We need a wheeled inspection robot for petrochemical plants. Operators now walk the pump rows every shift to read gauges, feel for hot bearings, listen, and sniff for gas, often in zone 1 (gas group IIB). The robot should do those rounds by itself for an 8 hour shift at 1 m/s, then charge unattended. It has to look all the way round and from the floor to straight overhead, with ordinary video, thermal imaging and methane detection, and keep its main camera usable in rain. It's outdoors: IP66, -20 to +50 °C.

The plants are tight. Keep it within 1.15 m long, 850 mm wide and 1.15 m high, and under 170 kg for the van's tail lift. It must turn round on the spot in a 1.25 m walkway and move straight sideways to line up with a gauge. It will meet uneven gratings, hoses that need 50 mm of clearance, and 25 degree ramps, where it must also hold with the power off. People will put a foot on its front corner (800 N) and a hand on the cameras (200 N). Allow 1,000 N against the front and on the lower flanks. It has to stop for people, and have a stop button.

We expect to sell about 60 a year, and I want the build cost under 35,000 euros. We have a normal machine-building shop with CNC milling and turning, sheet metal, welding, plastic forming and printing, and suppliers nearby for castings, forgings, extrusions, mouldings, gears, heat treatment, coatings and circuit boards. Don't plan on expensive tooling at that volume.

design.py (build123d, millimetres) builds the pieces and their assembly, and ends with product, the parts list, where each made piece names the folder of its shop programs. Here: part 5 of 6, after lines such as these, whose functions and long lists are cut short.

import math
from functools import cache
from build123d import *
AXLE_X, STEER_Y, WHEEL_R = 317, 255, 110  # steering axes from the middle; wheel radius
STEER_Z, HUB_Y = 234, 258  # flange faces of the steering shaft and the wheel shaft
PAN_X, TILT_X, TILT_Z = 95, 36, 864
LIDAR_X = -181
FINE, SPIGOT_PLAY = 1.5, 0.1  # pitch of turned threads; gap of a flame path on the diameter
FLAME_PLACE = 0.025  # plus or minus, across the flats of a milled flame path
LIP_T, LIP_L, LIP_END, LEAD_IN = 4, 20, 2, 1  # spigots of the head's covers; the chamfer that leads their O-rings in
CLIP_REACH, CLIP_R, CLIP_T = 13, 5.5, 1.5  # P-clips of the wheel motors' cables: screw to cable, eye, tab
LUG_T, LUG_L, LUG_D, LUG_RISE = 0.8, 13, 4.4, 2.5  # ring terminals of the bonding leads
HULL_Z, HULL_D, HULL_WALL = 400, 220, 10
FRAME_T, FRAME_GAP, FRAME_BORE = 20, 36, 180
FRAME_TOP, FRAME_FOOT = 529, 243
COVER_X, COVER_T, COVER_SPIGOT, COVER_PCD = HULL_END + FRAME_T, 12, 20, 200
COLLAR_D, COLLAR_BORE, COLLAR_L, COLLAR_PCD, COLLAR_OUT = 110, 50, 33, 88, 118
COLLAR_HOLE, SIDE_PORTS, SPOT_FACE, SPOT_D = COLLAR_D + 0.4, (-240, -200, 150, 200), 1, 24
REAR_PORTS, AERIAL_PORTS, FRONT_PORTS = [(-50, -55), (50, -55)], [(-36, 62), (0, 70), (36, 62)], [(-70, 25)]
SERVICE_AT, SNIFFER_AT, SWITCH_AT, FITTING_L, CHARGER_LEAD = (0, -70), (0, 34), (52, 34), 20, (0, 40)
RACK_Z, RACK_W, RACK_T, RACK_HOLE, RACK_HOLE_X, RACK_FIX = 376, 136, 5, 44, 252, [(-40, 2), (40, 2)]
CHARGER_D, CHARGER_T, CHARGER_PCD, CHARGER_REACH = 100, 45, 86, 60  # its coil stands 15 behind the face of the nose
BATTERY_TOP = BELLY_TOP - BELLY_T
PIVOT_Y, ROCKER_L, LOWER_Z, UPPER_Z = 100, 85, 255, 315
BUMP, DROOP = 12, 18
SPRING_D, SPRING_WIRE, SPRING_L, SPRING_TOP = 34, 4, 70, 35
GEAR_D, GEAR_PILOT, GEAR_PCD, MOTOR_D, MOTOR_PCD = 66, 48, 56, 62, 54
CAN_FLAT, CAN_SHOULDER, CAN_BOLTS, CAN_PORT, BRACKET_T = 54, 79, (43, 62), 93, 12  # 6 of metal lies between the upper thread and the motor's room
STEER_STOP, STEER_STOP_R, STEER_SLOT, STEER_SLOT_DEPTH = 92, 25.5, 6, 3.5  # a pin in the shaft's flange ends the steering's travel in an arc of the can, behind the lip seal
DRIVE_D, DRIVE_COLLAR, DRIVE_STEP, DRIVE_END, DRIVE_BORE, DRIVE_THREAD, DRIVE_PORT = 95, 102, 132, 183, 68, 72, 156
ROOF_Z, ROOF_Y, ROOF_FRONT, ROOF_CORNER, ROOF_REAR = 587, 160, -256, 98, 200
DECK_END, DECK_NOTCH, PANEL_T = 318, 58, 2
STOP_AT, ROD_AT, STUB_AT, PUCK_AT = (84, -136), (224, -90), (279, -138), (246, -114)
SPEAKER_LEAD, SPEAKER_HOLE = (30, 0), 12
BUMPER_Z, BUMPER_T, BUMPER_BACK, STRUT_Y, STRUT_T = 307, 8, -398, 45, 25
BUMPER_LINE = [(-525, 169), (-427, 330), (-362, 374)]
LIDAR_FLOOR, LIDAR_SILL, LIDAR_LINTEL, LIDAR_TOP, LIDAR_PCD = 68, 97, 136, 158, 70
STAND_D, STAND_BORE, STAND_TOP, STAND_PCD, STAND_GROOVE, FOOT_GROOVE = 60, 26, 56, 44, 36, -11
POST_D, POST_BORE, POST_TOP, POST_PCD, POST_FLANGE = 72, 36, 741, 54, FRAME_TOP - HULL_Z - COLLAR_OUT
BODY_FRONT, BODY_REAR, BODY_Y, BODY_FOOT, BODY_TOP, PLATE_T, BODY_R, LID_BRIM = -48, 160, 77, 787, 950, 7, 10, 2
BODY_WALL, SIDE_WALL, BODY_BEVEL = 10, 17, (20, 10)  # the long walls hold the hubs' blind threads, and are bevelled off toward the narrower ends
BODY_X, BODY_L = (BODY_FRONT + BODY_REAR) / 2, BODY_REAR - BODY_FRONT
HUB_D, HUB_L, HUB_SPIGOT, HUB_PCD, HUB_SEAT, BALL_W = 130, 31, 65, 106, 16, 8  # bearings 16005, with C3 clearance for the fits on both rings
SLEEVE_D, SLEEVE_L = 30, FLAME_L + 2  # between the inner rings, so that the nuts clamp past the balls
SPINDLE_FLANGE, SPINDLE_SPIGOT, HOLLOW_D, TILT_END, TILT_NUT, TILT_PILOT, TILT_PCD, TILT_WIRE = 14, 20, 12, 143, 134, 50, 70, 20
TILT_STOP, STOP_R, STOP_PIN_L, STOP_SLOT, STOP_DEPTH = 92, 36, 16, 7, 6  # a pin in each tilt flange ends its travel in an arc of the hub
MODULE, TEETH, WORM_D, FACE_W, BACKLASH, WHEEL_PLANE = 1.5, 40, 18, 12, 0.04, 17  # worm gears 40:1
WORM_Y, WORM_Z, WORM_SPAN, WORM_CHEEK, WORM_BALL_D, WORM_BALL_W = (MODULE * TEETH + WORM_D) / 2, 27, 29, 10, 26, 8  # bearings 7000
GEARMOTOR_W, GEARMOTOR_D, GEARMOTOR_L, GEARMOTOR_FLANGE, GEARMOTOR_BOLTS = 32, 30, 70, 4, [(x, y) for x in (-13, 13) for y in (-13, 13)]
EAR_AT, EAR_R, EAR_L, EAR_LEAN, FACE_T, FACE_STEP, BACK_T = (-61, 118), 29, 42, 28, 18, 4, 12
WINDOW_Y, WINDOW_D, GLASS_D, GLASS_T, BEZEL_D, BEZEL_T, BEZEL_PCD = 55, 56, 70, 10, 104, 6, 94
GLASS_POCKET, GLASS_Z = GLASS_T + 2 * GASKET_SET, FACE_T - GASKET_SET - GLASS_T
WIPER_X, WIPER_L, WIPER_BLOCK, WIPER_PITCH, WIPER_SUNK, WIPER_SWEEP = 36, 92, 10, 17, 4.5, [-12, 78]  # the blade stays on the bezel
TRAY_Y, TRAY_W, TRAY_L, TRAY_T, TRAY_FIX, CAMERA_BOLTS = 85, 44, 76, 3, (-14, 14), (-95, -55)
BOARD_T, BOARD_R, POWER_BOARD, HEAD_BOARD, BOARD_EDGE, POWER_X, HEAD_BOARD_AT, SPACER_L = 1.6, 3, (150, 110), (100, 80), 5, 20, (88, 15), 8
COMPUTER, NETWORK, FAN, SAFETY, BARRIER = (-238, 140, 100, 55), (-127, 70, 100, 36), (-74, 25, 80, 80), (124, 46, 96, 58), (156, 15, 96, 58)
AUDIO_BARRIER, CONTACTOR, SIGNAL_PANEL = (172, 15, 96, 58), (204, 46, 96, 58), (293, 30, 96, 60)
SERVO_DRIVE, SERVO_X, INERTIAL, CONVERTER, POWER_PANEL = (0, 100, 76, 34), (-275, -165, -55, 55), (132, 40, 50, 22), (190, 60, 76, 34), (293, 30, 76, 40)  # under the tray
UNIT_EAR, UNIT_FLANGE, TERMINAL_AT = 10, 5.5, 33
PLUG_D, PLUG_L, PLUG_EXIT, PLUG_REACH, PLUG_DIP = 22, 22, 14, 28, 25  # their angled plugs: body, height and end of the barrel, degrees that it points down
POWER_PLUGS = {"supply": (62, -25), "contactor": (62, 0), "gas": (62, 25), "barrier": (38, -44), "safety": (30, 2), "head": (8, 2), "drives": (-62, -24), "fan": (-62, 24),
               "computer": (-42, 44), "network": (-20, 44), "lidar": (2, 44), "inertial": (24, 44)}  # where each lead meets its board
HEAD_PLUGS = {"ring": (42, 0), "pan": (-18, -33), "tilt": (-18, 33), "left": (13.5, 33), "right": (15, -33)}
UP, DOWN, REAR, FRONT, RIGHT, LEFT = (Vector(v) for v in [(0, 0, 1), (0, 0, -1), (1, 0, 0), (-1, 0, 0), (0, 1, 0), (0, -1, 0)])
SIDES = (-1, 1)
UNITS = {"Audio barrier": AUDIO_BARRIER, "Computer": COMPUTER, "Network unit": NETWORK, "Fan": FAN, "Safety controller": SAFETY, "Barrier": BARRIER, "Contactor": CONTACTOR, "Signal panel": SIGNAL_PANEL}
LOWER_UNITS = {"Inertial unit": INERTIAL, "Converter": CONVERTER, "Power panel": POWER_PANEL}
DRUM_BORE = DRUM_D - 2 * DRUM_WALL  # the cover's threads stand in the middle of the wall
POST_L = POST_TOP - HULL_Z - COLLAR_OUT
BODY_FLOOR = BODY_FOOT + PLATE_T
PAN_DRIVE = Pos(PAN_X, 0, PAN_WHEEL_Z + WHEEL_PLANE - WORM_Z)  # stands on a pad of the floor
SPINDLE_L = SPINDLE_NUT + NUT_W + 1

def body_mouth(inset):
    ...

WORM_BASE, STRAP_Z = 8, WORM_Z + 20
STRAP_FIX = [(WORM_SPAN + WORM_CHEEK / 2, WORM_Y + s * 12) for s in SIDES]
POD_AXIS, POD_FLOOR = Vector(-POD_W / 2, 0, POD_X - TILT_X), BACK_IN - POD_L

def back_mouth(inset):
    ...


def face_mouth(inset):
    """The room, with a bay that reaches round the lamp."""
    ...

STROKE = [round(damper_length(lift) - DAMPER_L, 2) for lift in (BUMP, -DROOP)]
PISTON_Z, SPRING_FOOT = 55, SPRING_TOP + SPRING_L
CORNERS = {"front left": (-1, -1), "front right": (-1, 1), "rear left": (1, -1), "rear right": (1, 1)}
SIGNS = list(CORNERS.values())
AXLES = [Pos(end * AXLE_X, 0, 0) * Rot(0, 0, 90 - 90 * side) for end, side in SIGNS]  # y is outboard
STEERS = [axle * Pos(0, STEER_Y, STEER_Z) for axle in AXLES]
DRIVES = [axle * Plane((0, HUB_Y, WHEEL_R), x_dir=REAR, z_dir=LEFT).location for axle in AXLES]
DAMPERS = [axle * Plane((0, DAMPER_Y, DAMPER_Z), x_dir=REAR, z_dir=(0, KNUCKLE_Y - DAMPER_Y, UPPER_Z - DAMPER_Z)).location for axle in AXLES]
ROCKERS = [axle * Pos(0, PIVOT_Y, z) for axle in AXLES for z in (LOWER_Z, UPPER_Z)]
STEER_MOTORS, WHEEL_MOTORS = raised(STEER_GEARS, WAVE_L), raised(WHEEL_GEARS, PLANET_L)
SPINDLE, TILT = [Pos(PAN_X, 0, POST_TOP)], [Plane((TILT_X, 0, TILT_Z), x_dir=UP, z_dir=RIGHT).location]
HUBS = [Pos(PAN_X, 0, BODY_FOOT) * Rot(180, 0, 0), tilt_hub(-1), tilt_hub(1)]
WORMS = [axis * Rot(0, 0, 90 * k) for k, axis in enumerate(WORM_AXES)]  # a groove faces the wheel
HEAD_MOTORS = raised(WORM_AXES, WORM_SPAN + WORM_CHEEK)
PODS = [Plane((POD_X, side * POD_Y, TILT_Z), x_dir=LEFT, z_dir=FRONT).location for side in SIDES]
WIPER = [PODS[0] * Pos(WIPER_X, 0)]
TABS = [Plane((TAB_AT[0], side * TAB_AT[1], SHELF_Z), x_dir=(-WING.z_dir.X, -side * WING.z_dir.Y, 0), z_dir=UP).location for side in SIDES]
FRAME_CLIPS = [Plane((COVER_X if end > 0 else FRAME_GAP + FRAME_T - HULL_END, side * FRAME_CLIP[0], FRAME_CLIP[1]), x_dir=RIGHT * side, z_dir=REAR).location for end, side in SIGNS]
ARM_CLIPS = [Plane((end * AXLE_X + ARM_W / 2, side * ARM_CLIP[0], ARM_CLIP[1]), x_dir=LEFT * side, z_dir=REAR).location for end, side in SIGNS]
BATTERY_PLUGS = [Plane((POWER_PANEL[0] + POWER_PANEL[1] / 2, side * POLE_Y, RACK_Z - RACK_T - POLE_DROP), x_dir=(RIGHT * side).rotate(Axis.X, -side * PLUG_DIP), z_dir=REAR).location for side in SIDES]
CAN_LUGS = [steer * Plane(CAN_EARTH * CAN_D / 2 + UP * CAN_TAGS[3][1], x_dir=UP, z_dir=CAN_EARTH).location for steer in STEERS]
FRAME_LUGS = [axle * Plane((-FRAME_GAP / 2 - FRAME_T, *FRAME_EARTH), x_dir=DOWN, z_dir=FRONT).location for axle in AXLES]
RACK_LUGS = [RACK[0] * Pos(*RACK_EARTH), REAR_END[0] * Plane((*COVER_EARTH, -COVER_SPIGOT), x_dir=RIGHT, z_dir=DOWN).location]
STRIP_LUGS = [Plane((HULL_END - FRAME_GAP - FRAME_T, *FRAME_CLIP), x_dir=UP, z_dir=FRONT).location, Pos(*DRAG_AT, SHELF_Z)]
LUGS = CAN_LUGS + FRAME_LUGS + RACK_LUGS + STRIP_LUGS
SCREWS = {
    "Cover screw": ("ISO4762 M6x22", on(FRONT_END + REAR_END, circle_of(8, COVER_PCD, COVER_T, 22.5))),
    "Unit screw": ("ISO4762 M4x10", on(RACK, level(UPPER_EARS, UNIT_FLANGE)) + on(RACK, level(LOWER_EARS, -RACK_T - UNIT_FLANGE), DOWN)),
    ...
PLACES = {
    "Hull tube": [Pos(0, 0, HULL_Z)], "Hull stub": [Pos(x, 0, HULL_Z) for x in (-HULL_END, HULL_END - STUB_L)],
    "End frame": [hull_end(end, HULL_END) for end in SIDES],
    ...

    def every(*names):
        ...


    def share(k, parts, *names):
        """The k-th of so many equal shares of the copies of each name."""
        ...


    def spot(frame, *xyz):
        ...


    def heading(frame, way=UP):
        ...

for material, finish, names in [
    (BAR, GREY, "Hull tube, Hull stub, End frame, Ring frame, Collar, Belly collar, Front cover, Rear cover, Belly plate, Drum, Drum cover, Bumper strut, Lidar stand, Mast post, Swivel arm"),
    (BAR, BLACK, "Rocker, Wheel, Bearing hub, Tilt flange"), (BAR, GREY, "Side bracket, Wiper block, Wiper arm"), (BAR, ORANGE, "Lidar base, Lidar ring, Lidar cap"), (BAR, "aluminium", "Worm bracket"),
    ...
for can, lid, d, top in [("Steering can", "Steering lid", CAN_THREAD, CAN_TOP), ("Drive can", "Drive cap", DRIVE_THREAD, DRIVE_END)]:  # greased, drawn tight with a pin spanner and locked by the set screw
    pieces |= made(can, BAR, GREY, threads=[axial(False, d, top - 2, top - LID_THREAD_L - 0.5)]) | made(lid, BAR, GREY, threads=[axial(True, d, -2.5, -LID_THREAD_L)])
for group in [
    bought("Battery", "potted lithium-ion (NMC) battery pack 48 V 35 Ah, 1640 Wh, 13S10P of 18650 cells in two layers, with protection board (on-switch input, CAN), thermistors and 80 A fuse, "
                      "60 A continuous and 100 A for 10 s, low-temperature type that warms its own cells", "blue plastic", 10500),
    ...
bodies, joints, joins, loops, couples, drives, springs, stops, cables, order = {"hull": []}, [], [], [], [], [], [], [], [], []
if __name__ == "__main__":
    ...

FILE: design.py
    def hinge(name, parent, body, frame, copies, limits=None, way=UP, **more):
        bodies[body] = copies
        joints.append({"name": name, "type": "hinge", "on": parent, "moves": body, "at": spot(frame), "axis": heading(frame, way), **({"range": limits} if limits else {}), **more})

    def join(how, firsts, seconds):
        """Each of firsts to its share of seconds."""
        firsts, seconds = ([x] if isinstance(x, str) else x for x in (firsts, seconds))
        joins.extend([copy, seconds[k * len(seconds) // len(firsts)], how] for k, copy in enumerate(firsts))

    def put(copies, way=None, travel=60, **more):
        return {"put": [copies] if isinstance(copies, str) else copies, **({"from": list(way), "travel": travel} if way else {}), **more}

    def screws(copies):
        """One step for each way that the screws point."""
        ways = {}
        for copy in copies:
            name, _, number = copy.rpartition("-")
            ways.setdefault(tuple(heading(PLACES[name][int(number) - 1])), []).append(copy)
        return [put(group, way, 9 + (int(SCREWS[name][0].split("x")[1]) if name in SCREWS else 22)) for way, group in ways.items()]

    def group(name, *steps):
        return {"group": name, "steps": [s for step in steps for s in (step if isinstance(step, list) else [step])]}

    def bonded(lug):
        """The steps that screw on the ring terminal at that place."""
        k = LUGS.index(lug) + 1
        return [put(f"Earth lug-{k}", heading(lug), 10), *screws([f"Earth screw-{k}"])]

    # ---- The four corners
    corner_steps = []
    for c, (corner, (end, side)) in enumerate(CORNERS.items()):
        def here(*names):
            return share(c, 4, *names)

        def half(k, *names):
            return share(2 * c + k, 8, *names)

        can, swivel, wheel, lower, upper, damper, rod = (f"{corner} {part}" for part in ("steering can", "swivel", "wheel", "lower rocker", "upper rocker", "damper", "damper rod"))
        turning, standing = ("Output shaft", "Shaft nut", "Shaft key", "Taper cone"), ("Lip seal", "Taper cup")
        swing = [round(math.degrees(math.asin(lift / ROCKER_L)), 2) for lift in (-DROOP, BUMP)]
        hinge(f"{corner} suspension", "hull", lower, ROCKERS[2 * c], half(0, "Rocker", "Bush"), swing, REAR)
        hinge(f"{corner} knuckle", lower, can, ROCKERS[2 * c] * Pos(0, ROCKER_L), half(0, *standing) + here(
            "Steering can", "Steering lid", "Steering lid lock", "Steering seal", "Steering gland", "Side bracket", "Bracket screw", "Bracket dowel", "Knuckle pin", "Knuckle clip",
            "Strain wave case", "Steering motor", "Steering encoder", "Steering gear screw", "Steering motor screw") + [f"Earth lug-{c + 1}", f"Earth screw-{c + 1}"], [-limit for limit in swing[::-1]], REAR)
        hinge(f"{corner} upper pivot", "hull", upper, ROCKERS[2 * c + 1], half(1, "Rocker", "Bush"), swing, REAR)
        hinge(f"{corner} damper pivot", "hull", damper, DAMPERS[c], here("Damper body", "Spring", "Upper eye bush"), way=REAR)
        bodies[rod] = here("Damper rod", "Spring seat", "Bump stop", "Lower eye bush")
        joints.append({"name": f"{corner} damper stroke", "type": "slide", "on": damper, "moves": rod, "at": spot(DAMPERS[c]), "axis": heading(DAMPERS[c]), "range": STROKE})
        loops += [{"between": [link, can], "at": spot(ROCKERS[2 * c + 1], 0, ROCKER_L, 0), "axis": [1, 0, 0]} for link in (upper, rod)]
        springs.append({"copy": here("Spring")[0], "from": [damper, spot(DAMPERS[c], 0, 0, SPRING_TOP)], "to": [rod, spot(DAMPERS[c], 0, 0, SPRING_FOOT)]})
        stops += [{"joint": f"{corner} suspension", "at": limit, "between": here("Damper rod", "Damper body")} for limit in swing]
        hinge(f"{corner} steering", can, swivel, STEERS[c], half(0, *turning) + half(1, *standing) + here(
            "Strain wave output", "Steering stop pin", "Swivel arm", "Arm screw", "Toe screw", "Knee screw", "Drive can", "Drive cap", "Drive cap lock", "Drive seal", "Drive gland", "Stopping plug", "Arm clip", "Arm clip screw",
            "Planet case", "Wheel motor", "Wheel brake", "Wheel encoder", "Wheel gear screw", "Wheel motor screw"), [-STEER_STOP, STEER_STOP])  # the drive keeps within 90 degrees by the absolute encoder
        stops += [{"joint": f"{corner} steering", "at": s * STEER_STOP, "between": here("Steering stop pin", "Steering can")} for s in SIDES]
        hinge(f"{corner} steering rotor", can, f"{corner} steering rotor", STEER_MOTORS[c], here("Steering rotor", "Wave generator"))
        hinge(wheel, swivel, wheel, DRIVES[c], half(1, *turning) + here("Planet carrier", "Wheel", "Tyre", "Wheel screw"), way=UP * side)
        hinge(f"{corner} wheel rotor", swivel, f"{corner} wheel rotor", WHEEL_MOTORS[c], here("Wheel rotor", "Sun pinion"), way=UP * side)
        couples += [{"follows": f"{corner} steering rotor", "drive": f"{corner} steering", "ratio": -100, "between": here("Wave generator", "Strain wave output"), "unit": True},
                    {"follows": f"{corner} wheel rotor", "drive": wheel, "ratio": 32, "between": here("Sun pinion", "Planet carrier"), "unit": True}]
        drives += [{"joint": f"{corner} steering", "by": here("Steering motor", "Steering rotor"), "rated": 22, "peak": 54, "speed": 120},  # 0.32 N m x 100 x 0.7
                   {"joint": wheel, "by": here("Wheel motor", "Wheel rotor"), "rated": 23, "peak": 55, "speed": 560, "brake": True}]  # 0.8 N m x 32 x 0.9; 1.07 m/s
        join("press", here("Bush"), here("Rocker"))
        join("press", here("Bracket dowel"), here("Steering can"))
        join("glue", here("Steering stop pin"), half(0, "Output shaft"))  # retaining compound, which leaves the seal's rim round; the arc's floor shuts the pin in
        join("snap", here("Pivot clip", "Knuckle clip", "Damper clip"), here("Pivot pin", "Knuckle pin", "Damper pin"))
        join("glue", here("Steering rotor", "Wheel rotor"), here("Wave generator", "Sun pinion"))  # retaining compound; the shaft's flat carries the torque
        join("glue", here("Tyre"), here("Wheel"))  # conductive cement on the bare rim; a worn tyre is changed with its wheel

        for k, (unit, housing, frame, gear, motor, closure) in enumerate([
                ("steering", "Steering can", STEERS[c], ("Strain wave case", "Strain wave output", "Wave generator"), ("Steering motor", "Steering rotor", "Steering encoder"), ("Steering seal", "Steering lid", "Steering gland")),
                ("wheel", "Drive can", DRIVES[c], ("Planet case", "Planet carrier", "Sun pinion"), ("Wheel motor", "Wheel rotor", "Wheel brake", "Wheel encoder"), ("Drive seal", "Drive cap", "Drive gland", "Stopping plug"))]):
            inward, outward = heading(frame), heading(frame, DOWN)
            (outer_cone, inner_cone), (outer_cup, inner_cup) = half(k, "Taper cone"), half(k, "Taper cup")
            join("press", half(k, "Taper cup", "Lip seal"), here(housing))
            join("press", half(k, "Taper cone"), half(k, "Output shaft"))
            stop_pin = [put(here("Steering stop pin"), inward, 15)] if unit == "steering" else []
            corner_steps += [group(f"{corner} {unit} shaft", put(half(k, "Output shaft")), stop_pin, put(outer_cone, inward, 90)),  # cups and cones are pressed apart from each other, so that no force passes the rollers
                             group(f"{corner} {unit} unit", put(here(housing)), put(inner_cup, inward, 150), put(outer_cup, outward, 30), put(half(k, "Lip seal"), outward, 15), put(f"@{corner} {unit} shaft", outward, 90),
                                   put(inner_cone, inward, 150), put(half(k, "Shaft nut"), inward, 130), put(half(k, "Shaft key"), inward, 130), put(here(*gear), inward, 130), screws(here(f"{unit.title()} gear screw")),
                                   put(here(*motor), inward, 100), screws(here(f"{unit.title()} motor screw")), screws(here(*closure[2:])), put(here(closure[0]), inward, 10), put(here(closure[1]), inward, 20),
                                   screws(here(f"{closure[1]} lock")))]
        outboard = heading(AXLES[c], RIGHT)
        for k, rocker in enumerate(here("Rocker")):
            corner_steps.append(group(f"{corner} rocker {k + 1}", put(rocker), screws(half(k, "Bush"))))
        corner_steps += [
            group(f"{corner} tyred wheel", put(here("Wheel")), put(here("Tyre"), outboard, 80)),
            group(f"{corner} coil-over", put(here("Damper body", "Damper rod", "Bump stop")), put(here("Spring"), heading(DAMPERS[c]), 130),
                  put(here("Spring seat"), heading(DAMPERS[c], FRONT), 30), screws(here("Upper eye bush", "Lower eye bush"))),
            group(f"{corner} corner", put(f"@{corner} steering unit"), bonded(CAN_LUGS[c]), screws(here("Bracket dowel")), [put(b, heading(AXLES[c], REAR * s), 20) for b, s in zip(here("Side bracket"), SIDES)], screws(here("Bracket screw")),
                  put(here("Swivel arm"), DOWN, 20), screws(here("Arm screw")), put(f"@{corner} wheel unit", DOWN, 30), screws(here("Toe screw")), screws(here("Knee screw")),
                  put(here("Arm clip"), REAR, 40), screws(here("Arm clip screw")),
                  put(f"@{corner} tyred wheel", outboard, 90), screws(here("Wheel screw"))),
            *screws(here("Thrust washer")), put(f"@{corner} rocker 1", outboard, 60), put(f"@{corner} rocker 2", outboard, 60), put(here("Pivot pin"), REAR, 120), put(here("Pivot clip"), DOWN, 20),
            put(f"@{corner} coil-over", outboard, 80), put(here("Damper pin"), REAR, 90), put(here("Damper clip"), DOWN, 20),
            put(f"@{corner} corner", outboard, 120), put(here("Knuckle pin"), REAR, 140), put(here("Knuckle clip"), DOWN, 20), *bonded(FRAME_LUGS[c]),
            *[put(here(name), path=[[45, 0, 0], [0, 0, -200]]) for name in ("Frame clip", "Frame clip screw")]]

    # ---- The head
    head_rings = every("Hub inner ring")
    hinge("pan", "hull", "centre body", SPINDLE[0], every(
        "Body floor", "Centre body", "Body lid", "Head board", "Bearing hub", "Hub seal", "Hub outer ring", "Hub screw", "Floor screw", "Lid screw", "Worm bracket", "Worm bracket screw",
        "Head motor", "Head motor screw", "Worm outer ring", "Slip ring rotor", "Slip ring strap", "Strap screw", "Hub face seal", "Body seal", "Worm shim") + share(1, 2, "Board screw", "Board spacer"), [-180, 180])  # one turn; the slip ring lets it go on
    hinge("tilt", "centre body", "cameras", TILT[0], ["Worm wheel-2", "Wheel spacer-2", *head_rings[2:], *every("Head key")[1:], *every("Head nut")[1:], *every("Hub sleeve")[1:], *every(
        "Tilt shaft", "Tilt flange", "Left housing", "Right housing", "Left face", "Right face", "Housing back", "Camera tray", "Zoom camera", "Thermal camera", "Wide camera", "Methane detector",
        "Wiped window", "Germanium window", "Window", "Window heater", "Bezel", "Desiccant", "Terminal", "Port ring", "Port glass", "Lamp", "Wiper motor", "Wiper block",
        "Housing screw", "Face screw", "Back screw", "Bezel screw", "Tray screw", "Camera screw", "Wiper screw", "Wiper motor screw",
        "Flange seal", "Face seal", "Back seal", "Port seal", "Wiper seal", "Tilt shim", "Stop pin", "Window gasket", "Port lock")], [-TILT_STOP, TILT_STOP])
    stops += [{"joint": "tilt", "at": s * TILT_STOP, "between": ["Stop pin-1", "Bearing hub-2"]} for s in SIDES]
    hinge("wiper", "cameras", "wiper", WIPER[0] * Pos(0, 0, FACE_T), every("Wiper shaft", "Wiper arm", "Wiper spring", "Wiper spring screw", "Wiper blade", "Wiper set screw"), WIPER_SWEEP, DOWN)
    drives.append({"joint": "wiper", "by": ["Wiper motor-1", "Wiper shaft-1"], "rated": 0.4, "peak": 0.8, "speed": 130})
    for k, (axis, speed, ratio) in enumerate([("pan", 30, TEETH), ("tilt", 40, -TEETH)]):
        hinge(f"{axis} worm", "centre body", f"{axis} worm", WORMS[k], share(k, 2, "Worm", "Head motor shaft", "Worm set screw", "Worm inner ring"))
        couples.append({"follows": f"{axis} worm", "drive": axis, "ratio": ratio, "between": share(k, 2, "Worm", "Worm wheel")})
        drives.append({"joint": axis, "by": share(k, 2, "Head motor", "Head motor shaft"), "rated": 10, "peak": 16, "speed": speed})  # 0.65 N m x 40 x 0.4; the worm locks itself

    join("weld", every("End frame"), every("Hull stub"))  # TIG fillets, tight all round
    join("weld", every("Ring frame"), every("Hull stub"))
    join("weld", every("Ring frame", "Collar", "Belly collar"), "Hull tube-1")
    join("weld", "Drum-1", "Belly plate-1")
    join("weld", every("Guard wing"), every("Guard rail"))
    guard_tubes = [tube for k in range(2) for tube in share(k, 2, "Guard wing", "Guard rail")]
    join("weld", every("Guard post"), guard_tubes)
    join("weld", every("Guard foot"), every("Guard post"))
    join("press", every("Tube plug"), [tube for k in range(2) for tube in share(k, 2, "Guard rail", "Guard wing")])
    join("press", every("Rack dowel"), every("Front cover", "Rear cover"))
    join("press", every("Battery plug"), "Power panel-1")
    join("snap", every("Rack bush"), "Rack-1")
    join("press", every("Shell nut"), [*every("Outrigger"), "Nose bracket-1"])
    join("press", every("Mast nut"), "Trough-1")
    join("press", every("Tab nut"), every("Nose tab"))
    join("snap", every("Rack grommet", "Trough grommet"), every("Rack", "Trough"))
    join("press", every("Hub outer ring"), every("Bearing hub"))
    join("press", every("Hub seal"), every("Bearing hub"))
    join("press", head_rings, ["Pan spindle-1", "Tilt shaft-1", "Tilt shaft-1"])
    join("press", every("Head key")[:2], ["Pan spindle-1", "Tilt shaft-1"])  # the keys that slide in from a shaft's end are shut in by their hubs and nuts
    join("press", every("Stop pin"), every("Tilt flange"))
    join("press", every("Worm outer ring"), every("Worm bracket"))
    join("press", every("Worm inner ring"), every("Worm"))
    for first, second in [("Safety edge", "Bumper plate"), ("Nose tab", "Nose"), ("Lidar window", "Lidar ring"), ("Lidar cap", "Lidar window"), ("Port glass", "Port ring"), ("Wiped window", "Left face"),
                          ("Germanium window", "Left face"), ("Window", "Right face"), ("Wiper block", "Left face")]:
        join("glue", every(first), every(second))
    for first, second in [("Loudspeaker", "Mast front"), ("Slip ring", "Pan spindle"), ("Slip ring rotor", "Slip ring strap"), ("Lamp", "Port ring"), ("Desiccant", "Housing back"), ("Terminal", "Housing back"),
                          ("Wiper blade", "Wiper spring")]:
        join("glue", every(first), every(second))  # silicone or an adhesive pad, which is peeled off to change the part
    join("glue", every("Face seal"), every("Left face", "Right face"))  # laid slack in its groove, so that it follows the two hollow corners
    join("glue", every("Window heater"), ["Wiped window-1", "Window-1"])

    # ---- Order of assembly
    order += [put("Hull tube-1"), put(every("Collar"), UP), put("Belly collar-1", DOWN)]
    for k, end in enumerate(SIDES):  # a hull end is 76 long, and is bored on the mill before it takes the tube
        order += [group(f"hull end {k + 1}", put(share(k, 2, "Hull stub")), put(share(k, 2, "Ring frame"), FRONT * end, 20), put(share(k, 2, "End frame"), REAR * end, 20)), put(f"@hull end {k + 1}", REAR * end, 20)]
    order += [group(f"outrigger {k + 1}", put(share(k, 2, "Outrigger")), screws(share(k, 3, "Shell nut"))) for k in range(2)]  # they go on before the hull covers their inner screws
    order += [group("belly drum", put("Belly plate-1"), put("Drum-1", DOWN), put("@outrigger 1", UP, 20), put("@outrigger 2", UP, 20), screws(every("Outrigger screw")), put("Belly seal-1", UP, 10)),
              *screws(every("Hull gland")[:8]),
              group("front end", put("Front cover-1"), put("Cover seal-1", REAR, 20), put(share(0, 2, "Rack dowel"), REAR, 20), screws(["Small gland-1", "Hull gland-11", *every("Charger spacer")])),
              put("@front end", FRONT), *screws(share(0, 2, "Cover screw")), *bonded(STRIP_LUGS[0]), *corner_steps, put("@belly drum", DOWN, 200), *screws(every("Belly screw"))]
    for k, side in enumerate(SIDES):
        order += [group(f"guard {k + 1}", put(share(k, 2, "Guard rail")), put(share(k, 2, "Guard wing"), FRONT), put(share(k, 2, "Guard post"), UP), put(share(k, 2, "Guard foot"), UP), *[screws([p]) for p in share(k, 2, "Tube plug")]),
                  put(f"@guard {k + 1}", DOWN, 100), *screws(share(k, 2, "Guard screw"))]
    order += [put("Earth strip-1", DOWN, 100), put(every("Earth lug")[-1], UP, 10), *screws(every("Strip screw")), put(every("Bumper strut"), FRONT), *screws(every("Strut screw")),
              group("bumper", put("Bumper plate-1"), put("Safety edge-1", FRONT)), put("@bumper", FRONT, 160),
              group("nose bracket", put("Nose bracket-1"), screws(share(2, 3, "Shell nut"))), put("@nose bracket", FRONT, 100), *screws(every("Bumper screw")), put("Charger-1", FRONT), *screws(every("Charger screw")),
              group("lidar stand", put("Lidar stand-1"), put("Collar seal-1", DOWN, 10), put("Stand seal-1", UP, 15)), put("@lidar stand", UP), *screws(every("Stand screw")),
              put("Lidar base-1", UP), *screws(every("Lidar base screw")), put("Lidar-1", UP), *screws(every("Lidar screw")), put("Lidar seal-1", UP, 100),
              group("lidar hood", put("Lidar ring-1"), put("Lidar window-1", UP, 20), put("Lidar cap-1", UP, 20), screws(every("Lidar tie"))), put("@lidar hood", UP, 100), *screws(every("Lidar lock")),
              group("mast post", put("Mast post-1"), put("Collar seal-2", DOWN, 10), put("Post seal-1", UP, 10)), put("@mast post", UP), *screws(every("Post screw")), put("Pan spindle-1", UP), *screws(every("Spindle screw")),
              group("trough", put("Trough-1"), screws(every("Mast nut")), put("Trough grommet-1", UP, 10)), put("@trough", UP, 330), *screws(every("Trough screw")),
              group("nose", put("Nose-1"), [put(tab, heading(frame, REAR), 30) for tab, frame in zip(every("Nose tab"), TABS)], put(every("Tab nut"), UP, 10)),
              put("@nose", path=[[-20, 0, 0], [0, 0, 300]]), *screws(every("Nose screw", "Tab screw")),
              group("shell", put("Shell-1"), put("Stop button-1", UP), put("Button nut-1", DOWN)), put("@shell", UP, 520), *screws(every("Shell screw")),
              group("rear deck", put("Rear deck-1"), put(every("Rod aerial", "Stub aerial", "Patch aerial"), UP), put(every("Aerial nut"), DOWN, 20)), put("@rear deck", UP, 100), *screws(every("Deck screw")),
              put("Mast back-1", UP, 330), group("mast front", put("Mast front-1"), screws(["Loudspeaker-1"])), put("@mast front", UP, 330), *screws(every("Mast screw"))]
    for k, (hub, worm) in enumerate(zip(HUBS, [*WORMS, None])):
        inner, outer = zip(share(k, 3, "Hub inner ring"), share(k, 3, "Hub outer ring"))
        order.append(group(f"hub {k + 1}", put(share(k, 3, "Bearing hub")), put(list(inner), heading(hub, DOWN), 20), put(f"Hub sleeve-{k + 1}", heading(hub), 55), put(list(outer), heading(hub), 30), put(share(k, 3, "Hub seal"), heading(hub), 15),
                           put(share(k, 3, "Hub face seal"), heading(hub, DOWN), 20)))
        if worm:
            far, near = zip(share(k, 2, "Worm inner ring"), share(k, 2, "Worm outer ring"))
            order += [group(f"worm {k + 1}", put(share(k, 2, "Worm")), put(list(far), heading(worm, DOWN), 15), put(list(near), heading(worm), 15)),
                      group(f"worm drive {k + 1}", put(share(k, 2, "Worm bracket")), put(share(k, 2, "Worm shim"), heading(worm), 80), put(f"@worm {k + 1}", heading(worm), 80), put(share(k, 2, "Head motor", "Head motor shaft"), heading(worm), 30),
                            screws(share(k, 2, "Head motor screw")), screws(share(k, 2, "Worm set screw")))]
    order += [group("centre body", put("Body floor-1"), put("@hub 1", DOWN, 20), screws(share(0, 3, "Hub screw")), put("Body seal-1", UP, 10), put("Centre body-1", UP, 30), screws(every("Floor screw"))),
              put("@centre body", UP, 110), put("Wheel spacer-1", UP, 150), put("Head key-1", path=[[6, 0, 0], [0, 0, 150]]),
              group("pan gears", put("@worm drive 1"), put("Worm wheel-1", LEFT, 30)), put("@pan gears", UP, 160),  # in mesh, because the throat can't pass the worm
              put("Head nut-1", UP, 130), put(share(0, 2, "Worm bracket screw"), UP, 160),
              put(["Slip ring-1", "Slip ring rotor-1"], UP, 140), put("Slip ring strap-1", UP, 110), put(every("Strap screw"), UP, 115),
              group("tilt shaft", put("Tilt shaft-1"), put("Head key-2", UP, 10), put("Worm wheel-2", LEFT, 120), put("Wheel spacer-2", LEFT, 100), put("@hub 2", LEFT, 100)),
              put("@tilt shaft", LEFT, 230), *screws(share(1, 3, "Hub screw")), put("Tilt shim-1", RIGHT, 100), put("@hub 3", RIGHT, 100), *screws(share(2, 3, "Hub screw")),
              group("lid", put("Body lid-1"), put("Body seal-2", DOWN, 10), screws(share(1, 2, "Board spacer")), put("Head board-1", DOWN, 30), screws(share(1, 2, "Board screw")),
                    put("@worm drive 2", DOWN, 20), put(share(1, 2, "Worm bracket screw"), DOWN, 60)),
              put("@lid", UP, 80), *screws(every("Lid screw"))]
    for k, (side, hand, windows, instruments) in enumerate([(-1, "Left", ("Wiped window", "Germanium window"), ("Zoom camera", "Thermal camera")), (1, "Right", ("Window",), ("Wide camera", "Methane detector"))]):
        def here(*names):
            return share(k, 2, *names)

        wiper = [put(["Wiper motor-1", "Wiper shaft-1"], REAR), *screws(every("Wiper motor screw")), put("Wiper seal-1", FRONT, 30), put("Wiper block-1", FRONT, 30), *screws(every("Wiper screw")),
                 put("@wiper arm", FRONT, 20), *screws(every("Wiper set screw"))] if side < 0 else []
        order += [group("wiper arm", put("Wiper arm-1"), put("Wiper spring-1", FRONT, 15), screws(every("Wiper spring screw")), put("Wiper blade-1", REAR, 10))] if wiper else []
        order += [group(f"{hand} flange", put(here("Tilt flange")), put(here("Stop pin"), LEFT * side, 15)), put(f"@{hand} flange", RIGHT * side), put(f"Head key-{k + 3}", RIGHT * side, 40),
                  put(f"Head nut-{k + 2}", RIGHT * side, 30), put(here("Flange seal"), RIGHT * side, 20), put(f"{hand} housing-1", RIGHT * side, 30), *screws(here("Housing screw")),
                  group(f"{hand} lamp", put(here("Port ring")), put(here("Port glass"), REAR, 25), put(here("Lamp"), REAR, 25), put(here("Port seal"), REAR, 35)),
                  group(f"{hand} face", put(f"{hand} face-1"), put(here("Face seal"), REAR, 10), put(share(k, 4, "Window gasket"), FRONT, 20), put(every(*windows), FRONT, 20), put(share(k + 2, 4, "Window gasket"), FRONT, 20),
                        put(here("Window heater"), REAR, 30), put(here("Bezel"), FRONT, 20), screws(here("Bezel screw")), put(f"@{hand} lamp", FRONT, 40), screws(here("Port lock")), wiper),
                  put(f"@{hand} face", FRONT, 70), *screws(here("Face screw")),
                  group(f"{hand} back", put(here("Housing back")), put(here("Back seal"), FRONT, 10), put(here("Camera tray"), FRONT, 20), screws(here("Tray screw")), put(here("Desiccant", "Terminal"), FRONT, 20), put(every(*instruments), FRONT, 100), screws(here("Camera screw"))),
                  put(f"@{hand} back", REAR, 140), *screws(here("Back screw"))]
    order += [put("Battery-1", DOWN, 170), *screws(every("Battery screw")),  # with the end frames on stands, and the pack on a trolley jack
              group("drum cover", put("Drum cover-1"), put("Drum seal-1", UP, 20)), put("@drum cover", DOWN, 30), *screws(every("Drum screw")),
              group("rack", put("Rack-1"), put("Rack grommet-1", UP, 15), screws(every("Rack bush", "Rack foot")), put(every(*UNITS), UP), put(every(*LOWER_UNITS, "Servo drive"), DOWN), screws(every("Unit screw")),
                    screws(share(0, 2, "Board spacer")), put("Power board-1", UP), screws(share(0, 2, "Board screw")), bonded(RACK_LUGS[0])),
              put("@rack", path=[[26, 0, 0], [0, 0, 14], [700, 0, 0]]),  # wired on the bench; the leads that lie in the hull are then plugged into its two panels from the open rear
              put(every("Battery plug"), REAR, 60),
              group("rear end", put("Rear cover-1"), put("Cover seal-2", FRONT, 20), put(share(1, 2, "Rack dowel"), FRONT, 20), bonded(RACK_LUGS[1]),
                    screws(every("Hull gland")[8:10] + every("Small gland")[1:] + every("Service socket", "Gas sensor", "Main switch"))),
              put("@rear end", REAR, 80), *screws(share(1, 2, "Cover screw"))]

    # ---- Cables
    # Switching on: the pack's signal lead and the key's lead plug into linked sockets of the signal panel. In every position but off, one pole of the key closes the pack's on-switch input, which the
    #   cells feed themselves; the other pole goes to the safety controller. The pack's CAN (charge, temperatures) goes on from there to the computer's second port.
    # Frost: the pack's protection board switches a 150 W foil between its two layers. The charger feeds it until the cells reach 5 C, and again, up to 20 C, once they are full; the cells feed it below -15 C.
    # 48 V, 60 A and 100 A for 10 s: battery (own fuse and protection, which the main switch turns on) -> 16 mm2 -> contactor (100 A) -> a 30 A fuse and a lead for each of four two-axis servo drives.
    #   Each steering motor (7.5 A peak, with its encoders) and each wheel motor (15 A peak, with brake and encoder) has one hybrid cable from its drive: all peaks and the converter make 96 A.
    #   Charger (6 A), service socket (10 A) and converter (7 A) lie on the battery side of the contactor, each behind a 10 A fuse of its fuse block; the panels only pass leads through.
    #   A diode in the fuse block keeps the service socket's pins dead.
    # Running time: the 24 V loads draw 116 W with brakes and coils at their holding current, 129 W through the converter; driving at 1 m/s takes 51 W more. 90 % of 1640 Wh last 8.2 hours.
    # 24 V, 12 A: converter -> power board -> a fuse each for computer, network unit, lidar, sensors and fan, head, head motors, the drives' logic, the brakes and the stop circuit.
    # Stop circuit: the button's two contacts, and the safety edge through its barrier (Ex ia, blue lead), go to the safety controller. That drops both coils of the contactor, the brakes, and the
    #   rail of the head's motors and the wiper; it watches the contactor's mirror contacts and tells the computer by CAN. A stop stays until the key is turned to reset. After a stop by the edge
    #   alone, the operator's reset lets the robot back off at 0.1 m/s for 2 s. With the key at tow, the brakes are released and the drives stay off.
    #   The lidar's two field outputs go to the safety controller too. With anything within 0.6 m, or the lidar silent, it stops a robot that doesn't slow to 0.15 m/s; from that speed it halts in 7.5 of the edge's 9 mm.
    # Head, through the slip ring: 24 V 1.3 A, of which the head board makes 12 V for cameras, detector, lamps and heaters; 24 V 3.5 A peak from the stop circuit for both gearmotors and the wiper;
    #   CAN and three Ethernet pairs. The slip ring's lower lead gets its plug after it is threaded through the post.
    # The computer drives the loudspeaker through the audio barrier (Ex ib, blue lead; 0.4 A at most, 0.024 mJ in the coil) and, by CAN, the servo drives, the gearmotors and the head board.
    #   The network unit feeds the three aerials. The fan carries the rack's heat to the hull's wall.
    # Bonding: 4 mm2 leads join the rack, each steering can and the earthing strip to the hull. The drive cans are bonded by the earth core of their hybrid cables, the centre body and the housings by
    #   two ways of the slip ring and a core of their leads. The strip and the antistatic tyres lead the charge to the floor.
    # Leads that pass the hull's wall are tied along it and end in plugs at the rack's two panels, 50 inside the rear opening. Their ties, and the loops that let the battery and the covers off, are not drawn
    def cable(d, *route, side=1, finish="black rubber"):
        """route: a body's name, then its points; a direction may follow a point. side mirrors it."""
        through, body = [], "hull"
        for item in route:
            if isinstance(item, str):
                body = item
            elif isinstance(item, Vector):
                through[-1][2] = item
            else:
                through.append([body, Vector(item), None])
        for before, here, after in zip(through, through[1:], through[2:]):
            here[2] = here[2] or ((here[1] - before[1]).normalized() + (after[1] - here[1]).normalized()).normalized()
        cables.append({"d": d, "finish": finish, "through": [[body, *([round(v.X, 2), round(side * v.Y, 2), round(v.Z, 2)] for v in (at, way))] for body, at, way in through]})

    def plug(name):
        board, spots = ("Power board", POWER_PLUGS) if name in POWER_PLUGS else ("Head board", HEAD_PLUGS)
        return spot(PLACES[board][0], *spots[name], BOARD_T + 8)

    def top(unit, x=0, y=0):
        return unit[0] + x, y, RACK_Z + unit[3]

    def wall(x, angle):
        """On the tube's inside, so many degrees above its right side."""
        return x, (WALL - 5) * math.cos(math.radians(angle)), HULL_Z + (WALL - 5) * math.sin(math.radians(angle))

    def side_port(x, rise=0):
        return (x + 20, WALL - 19, HULL_Z + rise), (x, WALL + 1, HULL_Z), RIGHT, (x, TIP, HULL_Z), RIGHT

    def lane(start, end, y, z):
        """Over the rack's units, from above start down onto end."""
        way = math.copysign(1, end[0] - start[0])
        ends = (start[0] + 30 * way, end[0] - 30 * way) if abs(end[0] - start[0]) > 70 else [(start[0] + end[0]) / 2]
        return *(item for x in ends for item in ((x, y, z), REAR * way)), end, DOWN

    def arch(d, start, end, y, z, **more):
        cable(d, start, UP, *lane(start, end, y, z), **more)

    def from_signals(d, y, end, z, across=None, **more):
        cable(d, (PANEL_FRONT, y, SIGNAL_TOP - 8), FRONT, *lane((PANEL_FRONT - 15,), end, across or y, z), **more)

    def through_tray(x, y):
        return (RACK_HOLE_X + x, y, RACK_Z - RACK_T / 2)

    WALL, TIP, RED, BLUE, EARTH = HULL_D / 2 - HULL_WALL, HULL_D / 2 + 26, "#d8500f rubber", "#3a8fd8 rubber", "#8fae2c rubber"
    INSIDE, OUTSIDE, FITTING_END = COVER_X - COVER_SPIGOT, COVER_X + COVER_T + 27, COVER_X + COVER_T - FITTING_L
    PANEL_X, PANEL_FRONT, PANEL_REAR = (SIGNAL_PANEL[0] + k * SIGNAL_PANEL[1] / 2 for k in (0, -1, 1))
    SIGNAL_TOP, SIGNAL_Y, POWER_FOOT, POWER_Y = RACK_Z + SIGNAL_PANEL[3], SIGNAL_PANEL[2] / 2, RACK_Z - RACK_T - POWER_PANEL[3], POWER_PANEL[2] / 2
    CONTACTOR_REAR, SERVO_Y = CONTACTOR[0] + CONTACTOR[1] / 2, SERVO_DRIVE[2] / 2

    # From the panels along the hull's wall, and out
    for corner, (end, side) in CORNERS.items():
        axle, can, swivel = end * AXLE_X, f"{corner} steering can", f"{corner} swivel"
        lead = (((PANEL_X + 8, POWER_Y, 341), RIGHT, wall(250, -26), FRONT, wall(-120, -26), FRONT, *side_port(SIDE_PORTS[1], -8)) if end < 0 else
                ((PANEL_X, POWER_Y, 354), RIGHT, (PANEL_X - 14, 78, 364), wall(250, -8), *side_port(SIDE_PORTS[3], -3)))
        cable(6, *lead, (end * 190, 185, 378), can, (end * 190, 228, 338), (axle - end * 84, STEER_Y, STEER_Z + CAN_PORT), REAR * end,
              (axle - end * (MOTOR_D / 2 + 14), STEER_Y, STEER_Z + CAN_PORT + 1), REAR * end, (axle - end * MOTOR_D / 2, STEER_Y, STEER_Z + CAN_PORT + 4), REAR * end, side=side)
        port_y, port_z = REAR_PORTS[1][0], HULL_Z + REAR_PORTS[1][1]
        (x, y, z), (arm_x, arm_y, arm_z) = (spot(clips[SIGNS.index((end, 1))], CLIP_REACH, 0, CLIP_R + 0.2) for clips in (FRAME_CLIPS, ARM_CLIPS))
        lead = (((PANEL_X - 8, POWER_Y, 341), RIGHT, wall(240, -32), FRONT, wall(-150, -32), FRONT, *side_port(SIDE_PORTS[0], -12), (-236, 162, 368), DOWN, (-242, 122, 318), (x + 12, y + 6, z + 34)) if end < 0 else
                ((PANEL_REAR, POWER_Y - 4, 360), Vector(2, 2, -1).normalized(), (INSIDE + 4, port_y, port_z), REAR, (OUTSIDE, port_y, port_z), REAR, (417, 58, 320), DOWN, (x + 27, y - 7, z + 33), FRONT))
        cable(7, *lead, (x, y, z + 6), DOWN, (x, y, z - 6), DOWN, (x + 32, y + 2, 204), (x + 82, 112, 205),  # a loop of 300 hangs between two clips, and reaches over the swivel arm at full lock
              swivel, (axle + 114, 157, 235), (axle + 64, arm_y + 3, 230), (arm_x, arm_y, arm_z + 6), DOWN, (arm_x, arm_y, arm_z - 6), DOWN, (axle + 62, 162, 144), (axle + 100, 134, 120),
              (axle + 74, HUB_Y - DRIVE_PORT, WHEEL_R), FRONT, (axle + MOTOR_D / 2 - 8, HUB_Y - DRIVE_PORT, WHEEL_R), FRONT, side=side)
    barrel, bend = BATTERY_PLUGS[1], 27
    for side in SIDES:  # along the floor between the rack's feet, then in a quarter turn into the plug
        cable(9, (-12, 8, BATTERY_TOP), UP, (-12, 8, 298), UP, (18, 8, 326), REAR, (120, 12, 306), REAR, (190, 16, 307), (255, 45, 318), spot(barrel, PLUG_REACH + bend, 0, PLUG_EXIT - bend), REAR,
              spot(barrel, PLUG_REACH, 0, PLUG_EXIT), Vector(heading(barrel, FRONT)), side=side, finish=RED)
    cable(4, (4, 0, BATTERY_TOP), UP, (4, 0, 306), UP, (22, 0, 324), REAR, (130, 0, 304), REAR, (285, 0, 304), REAR, (328, 45, 320), (330, 79, 365), UP, (329, 78, 400), UP, (324, 59, SIGNAL_TOP - 15), LEFT,
          (PANEL_REAR, SIGNAL_Y - 5, SIGNAL_TOP - 15), FRONT)  # on-switch and CAN of the pack, to the socket under the key's
    cable(5, (FITTING_END, 0, HULL_Z + SERVICE_AT[1]), FRONT, (INSIDE - 2, 0, HULL_Z + SERVICE_AT[1]), FRONT, (PANEL_REAR, 0, POWER_FOOT + 8), FRONT, finish=RED)
    cable(6, (-COVER_X - COVER_T - CHARGER_REACH, 0, HULL_Z + CHARGER_LEAD[1]), REAR, (4 - INSIDE, 0, HULL_Z + CHARGER_LEAD[1]), REAR, wall(-260, 48), REAR, wall(230, 48), REAR, (PANEL_X - 7, 26, SIGNAL_TOP), DOWN, finish=RED)
    cable(6, (LIDAR_X, 0, HULL_Z + COLLAR_OUT + LIDAR_FLOOR), DOWN, (LIDAR_X, 0, 494), DOWN, (LIDAR_X + 30, -22, 474), wall(-100, 132), REAR, wall(230, 132), REAR, (PANEL_X - 7, -24, SIGNAL_TOP), DOWN)
    cable(6, (PAN_X, 0, POST_TOP + SPINDLE_L - 20), DOWN, (PAN_X, 0, 498), DOWN, (PAN_X + 26, 0, 478), REAR, (PAN_X + 62, 0, 480), wall(235, 90), REAR, (PANEL_X - 7, -10, SIGNAL_TOP), DOWN)
    edge_y, edge_z = -FRONT_PORTS[0][0], HULL_Z + FRONT_PORTS[0][1]
    cable(4, (PANEL_X, SIGNAL_Y, SIGNAL_TOP - 8), RIGHT, wall(250, 26), FRONT, wall(-280, 26), FRONT, (4 - INSIDE, edge_y, edge_z), FRONT, (2 - OUTSIDE, edge_y, edge_z), FRONT,
          (-410, 72, 405), DOWN, (-388, 74, 345), DOWN, (-388, 74, 319), DOWN, (-404, 74, BUMPER_Z - 4), FRONT, (BUMPER_LINE[0][0] + 22, 74, BUMPER_Z - 4), FRONT, finish=BLUE)  # under the bumper
    cable(5, (PANEL_X, -SIGNAL_Y, 416), LEFT, wall(250, 168), FRONT, (SIDE_PORTS[2] + 20, 19 - WALL, HULL_Z + 8), (SIDE_PORTS[2], -WALL - 1, HULL_Z), LEFT, (SIDE_PORTS[2], -TIP, HULL_Z), LEFT,
          (135, -165, 435), UP, (*STOP_AT, 520), UP, (*STOP_AT, ROOF_Z - 42), UP)
    cable(4, (PANEL_X, SIGNAL_Y, 410), RIGHT, wall(250, 12), FRONT, *side_port(SIDE_PORTS[2], 8), (130, 155, 440), UP, (50, 85, 502), (30, 20, 516), LEFT,
          (*SPEAKER_LEAD, FRAME_TOP - 2), UP, (*SPEAKER_LEAD, FRAME_TOP + 6), UP, (44, 0, 590), UP, spot(PLACES["Loudspeaker"][0], 0, 0, 22), -Vector(heading(PLACES["Loudspeaker"][0])), finish=BLUE)
    cable(4, (FITTING_END, 0, HULL_Z + SNIFFER_AT[1]), FRONT, (INSIDE - 2, 0, HULL_Z + SNIFFER_AT[1]), FRONT, (PANEL_REAR, 0, SIGNAL_TOP - 7), FRONT)
    cable(4, (FITTING_END, SWITCH_AT[0], HULL_Z + SWITCH_AT[1]), FRONT, (INSIDE - 2, SWITCH_AT[0], HULL_Z + SWITCH_AT[1]), FRONT, (PANEL_REAR, SIGNAL_Y - 5, SIGNAL_TOP - 5), FRONT)
    for k, ((y, z), (x, out)) in enumerate(zip(AERIAL_PORTS, (STUB_AT, PUCK_AT, ROD_AT))):
        cable(3, (PANEL_X + 9, y, SIGNAL_TOP), UP, (INSIDE - 5, y, HULL_Z + z), REAR, (OUTSIDE - 3, y, HULL_Z + z), REAR,
              (408 + 4 * k, y - 30, 482 + 8 * k), (385, out + 18, 497 + 9 * k), (330, out + 6, 501 + 8 * k), FRONT, (x + 22, out, 506 + 7 * k), FRONT, (x, out, ROOF_Z - 14), UP)
        from_signals(3, -36 - 4 * k, top(NETWORK, 10 - 10 * k, -44), 441, -46 - 4 * k)

    # On the rack
    for side in SIDES:
        cable(9, (PANEL_FRONT, 6, 345), FRONT, through_tray(2, 6), UP, (CONTACTOR_REAR, 6, 404), FRONT, side=side, finish=RED)
    for k, x in enumerate(SERVO_X):
        side, y = SIDES[k % 2], 60 - 10 * (k // 2)
        cable(6, (CONTACTOR_REAR, 22 - 8 * (k // 2), 400 - 6 * (k // 2)), REAR, through_tray(-2 - 8 * (k // 2), 15 - 4 * (k // 2)), DOWN, (226, y - 12, 344), (190, y, 344), FRONT, (x + 60, y, 344), FRONT, (x + 30, SERVO_Y, 344), LEFT, side=side, finish=RED)
        cable(8, (PANEL_FRONT, 32 - 9 * (k // 2), 356), FRONT, (236, 40, 356), (190, y, 355), FRONT, (x + 30, y, 355), FRONT, (x - 4, SERVO_Y, 355), LEFT, side=side)  # two motors' leads
    for first, second in zip(SERVO_X, SERVO_X[1:]):  # 24 V, brakes and CAN, from drive to drive
        cable(4, (first + SERVO_DRIVE[1] / 2, 0, 352), REAR, (second - SERVO_DRIVE[1] / 2, 0, 352), REAR)
    for side, end, way in [(-1, (CONVERTER[0] + CONVERTER[1] / 2, 13, 340), FRONT), (1, (PANEL_FRONT, 16, 338), REAR)]:  # from their 10 A fuses to the converter, and to the service socket's lead
        cable(5, (CONTACTOR_REAR, 30, 424), REAR, (RACK_HOLE_X + 9, 13, 392), DOWN, through_tray(9, 13), DOWN, (RACK_HOLE_X + 9, 13, 357), DOWN, end, way, side=side, finish=RED)
    cable(5, (CONVERTER[0] + CONVERTER[1] / 2, 0, 352), REAR, through_tray(-13, 0), UP, (240, -16, 412), UP, *lane((245,), plug("supply"), -22, 449), finish=RED)
    for d, name, y, end in [(4, "drives", -5, (SERVO_X[-1] + SERVO_DRIVE[1] / 2, -28, 343)), (3, "inertial", 5, (INERTIAL[0] + INERTIAL[1] / 2 - 4, 5, 349))]:
        cable(d, plug(name), UP, *lane(plug(name), through_tray(14, y), 3 * y, 456), (240, y, 331), FRONT, (165, end[1], 331), FRONT, end, FRONT if name == "drives" else UP)
    from_signals(6, 30, top(CONTACTOR, 0, 30), 452, finish=RED)  # charger
    from_signals(4, 42, top(BARRIER, 0, 42), 447, finish=BLUE)
    from_signals(5, -29, top(SAFETY, 8, -29), 450)  # stop button and key
    from_signals(6, 0, plug("head"), 448, 4)
    from_signals(6, 22, plug("lidar"), 462)
    from_signals(4, 14, plug("gas"), 443)
    from_signals(4, 36, top(AUDIO_BARRIER, 0, 36), 447, finish=BLUE)  # loudspeaker
    arch(4, top(COMPUTER, 30, -32), top(AUDIO_BARRIER, 0, -34), -34, 463)
    from_signals(3, -33, top(COMPUTER, 50, -40), 454, -46)  # the pack's CAN
    from_signals(3, 8, top(SAFETY, 10, 9), 454, 10)  # the lidar's field outputs
    arch(4, plug("contactor"), top(CONTACTOR, -10, -8), -8, 450)
    arch(6, plug("safety"), top(SAFETY, -6, -14), -8, 460)
    arch(3, plug("barrier"), top(BARRIER, 0, -40), -40, 450)
    arch(4, plug("computer"), top(COMPUTER, 58, 34), 47, 448)
    arch(4, plug("network"), top(NETWORK, 10, 44), 48, 430)
    cable(3, plug("fan"), UP, (FAN[0] + FAN[1] / 2 + 12, 30, 440), UP, (FAN[0] + FAN[1] / 2, 34, 450), FRONT)
    cable(4, (NETWORK[0] - NETWORK[1] / 2, 0, 395), FRONT, (COMPUTER[0] + COMPUTER[1] / 2, 0, 395), FRONT)

    # Bonding leads
    def bond(first, *route, last, body="hull"):
        cable(3.5, body, spot(first, LUG_L, 0, LUG_RISE), Vector(heading(first, REAR)), "hull", *route, spot(last, LUG_L, 0, LUG_RISE), Vector(heading(last, FRONT)), finish=EARTH)

    for corner, axle, on_can, on_frame in zip(CORNERS, AXLES, CAN_LUGS, FRAME_LUGS):  # the bow is slack for the suspension
        bond(on_can, spot(axle, -40, 192, 346), spot(axle, -43, 158, 351), spot(axle, -44, 126, 378), last=on_frame, body=f"{corner} steering can")
    bond(RACK_LUGS[0], (278, -54, 392), (308, -56, 418), (322, -62, 435), last=RACK_LUGS[1])
    bond(STRIP_LUGS[0], (245, 82, 300), (185, 150, 335), last=STRIP_LUGS[1])

    # In the head
    cable(1.6, "centre body", (PAN_X, 3.3, POST_TOP + SPINDLE_L + 12), UP, spot(PAN_DRIVE, 17, 15, STRAP_Z + 24), spot(PAN_DRIVE, *STRAP_FIX[0], STRAP_Z + PANEL_T + 3), DOWN, finish=EARTH)
    cable(5, "centre body", (PAN_X, 0, POST_TOP + SPINDLE_L + 12), UP, plug("ring"), UP)
    pan_motor, tilt_motor = (spot(motor, 0, 0, GEARMOTOR_L) for motor in HEAD_MOTORS)
    cable(4, "centre body", plug("pan"), DOWN, (40, 46, 906), FRONT, (-10, 42, 900), (-31, WORM_Y, 868), DOWN, (-31, WORM_Y, 848), DOWN, pan_motor, REAR)
    cable(4, "centre body", plug("tilt"), DOWN, (100, -12, 900), REAR, (tilt_motor[0] - 5, tilt_motor[1] + GEARMOTOR_D / 2 - 2, tilt_motor[2]), LEFT)
    for pod, side, hand in zip(PODS, SIDES, ("left", "right")):
        def inside(x, y, z):
            """x toward the outer wall."""
            return spot(pod, -side * x, y, z)

        bore, terminal = TILT_X + 2.4 * side, POD_FLOOR + 12
        cable(4, "centre body", plug(hand), DOWN, (107, HEAD_BOARD_AT[1], 900 + 3 * side), LEFT * side, (65, HEAD_BOARD_AT[1] - 25 * side, 912), FRONT,  # a loop of 160 lets the shaft turn from stop to stop
              "cameras", (bore, TILT_WIRE - 3 * side, TILT_Z + 11), DOWN, (bore, TILT_WIRE + 10 * side, TILT_Z - 2), RIGHT * side,
              (bore, side * (TILT_END + 1), TILT_Z), RIGHT * side, inside(-38, 8, -80), inside(-TERMINAL_AT, 9, terminal), REAR)
        cable(1.6, "cameras", inside(8 - TERMINAL_AT, TRAY_FIX[0], POD_FLOOR + 5), RIGHT * side, inside(-3.5, TRAY_FIX[0], POD_FLOOR + 5), RIGHT * side, finish=EARTH)  # to a screw of the tray
        for y in SIDES:
            cable(3, "cameras", inside(4 - TERMINAL_AT, 14 * y, terminal), FRONT, inside(-16, 12 * y, -88), inside(0, (2 * WINDOW_Y - TRAY_Y) * y, -80), UP * y)
        for pole, colour in [(-1, "black rubber"), (1, "red rubber")]:
            cable(1.6, "cameras", inside(pole - TERMINAL_AT, 18, terminal), FRONT, inside(pole - 36, 50, -70), inside(pole - 30, 80 + pole, -30), inside(pole - 39, 96 + pole, -18),
                  inside(EAR_AT[0] + 8 + pole, EAR_AT[1] - 8 + pole, -18), inside(EAR_AT[0] + pole, EAR_AT[1] + pole, FACE_T - 28), FRONT, finish=colour)
            cable(1.6, "cameras", inside(pole - TERMINAL_AT, -18, terminal), FRONT, inside(pole - 34, -45, -60), inside(-25.5, 3 * pole - WINDOW_Y, -8), FRONT,
                  inside(-25.5, 3 * pole - WINDOW_Y, GLASS_Z - 0.5), FRONT, finish=colour)
    cable(3, "cameras", spot(PODS[0], 8 - TERMINAL_AT, 0, POD_FLOOR + 8), LEFT, spot(PODS[0], 14, 0, POD_FLOOR + 10), LEFT, spot(PODS[0], WIPER_X, 0, -88), FRONT, spot(PODS[0], WIPER_X, 0, -52), FRONT)

    # Flame paths: at the limits of these bands no spigot has more than 0.15 of play in its bore
    tolerances = {}

    def held(names, *features):
        for name in names.split(", "):
            tolerances.setdefault(name, {"features": []})["features"] += features

    def round_path(d, bores, bore_at, spigots, spigot_z):
        held(bores, *({"at": list(at), "d": d, "size": "JS7"} for at in bore_at))
        held(spigots, {"at": [0, 0, spigot_z], "d": d - SPIGOT_PLAY, "size": "js7"})

    def milled_path(name, plan, seat=0, way=DOWN):
        """A mouth, or the spigot that enters it: its seat and two flats are the datums of its other flats."""
        flats = plan.edges().filter_by(GeomType.LINE)
        first, second = flats.sort_by(Axis.Y)[0], flats.filter_by(Axis.Y).sort_by(Axis.X)[0]
        spots = [list(flat.center() + UP * seat + way * LIP_L / 2) for flat in (first, second, *(f for f in flats if f not in (first, second)))]
        held(name, *({"at": at, "place": FLAME_PLACE} for at in spots[2:]))
        tolerances[name]["datums"] = [list(first.center() + LEFT * LIP_T + UP * seat), *spots[:2]]

    round_path(FRAME_BORE, "End frame", [UP * FRAME_T / 2], "Front cover, Rear cover", -COVER_SPIGOT / 2)
    round_path(DRUM_BORE, "Drum", [UP * COVER_SPIGOT / 2], "Drum cover", -COVER_SPIGOT / 2)
    round_path(STAND_D, "Lidar base", [UP * (STAND_GROOVE + STAND_TOP) / 2], "Lidar stand", (STAND_GROOVE + STAND_TOP) / 2)
    round_path(POST_BORE, "Mast post", [UP * (POST_L - SPINDLE_SPIGOT / 2)], "Pan spindle", -SPINDLE_SPIGOT / 2)
    round_path(HUB_SPIGOT, "Centre body", [(TILT_X - BODY_X, side * (BODY_Y - SIDE_WALL / 2), TILT_Z - BODY_FLOOR) for side in SIDES], "Bearing hub", -SIDE_WALL / 2)
    held("Body floor", {"at": [PAN_X - BODY_X, 0, PLATE_T], "d": HUB_SPIGOT, "size": "JS7"})
    held("Hub sleeve", {"at": [0, 0, SLEEVE_L / 2], "d": SLEEVE_D, "size": "h7"})
    milled_path("Centre body", body_mouth(0), way=UP)
    milled_path("Body lid", body_mouth(SPIGOT_PLAY / 2))
    milled_path("Body floor", body_mouth(SPIGOT_PLAY / 2), PLATE_T, UP)
    milled_path("Housing back", back_mouth(SPIGOT_PLAY / 2))
    for kind, inset in [("housing", 0), ("face", SPIGOT_PLAY / 2)]:  # a housing's walls run through to its back
        milled_path(f"Left {kind}", face_mouth(inset))
        milled_path(f"Right {kind}", mirror(face_mouth(inset), Plane.YZ))

    def steer(*angles):
        return {f"{corner} steering": angle for corner, angle in zip(CORNERS, angles)}
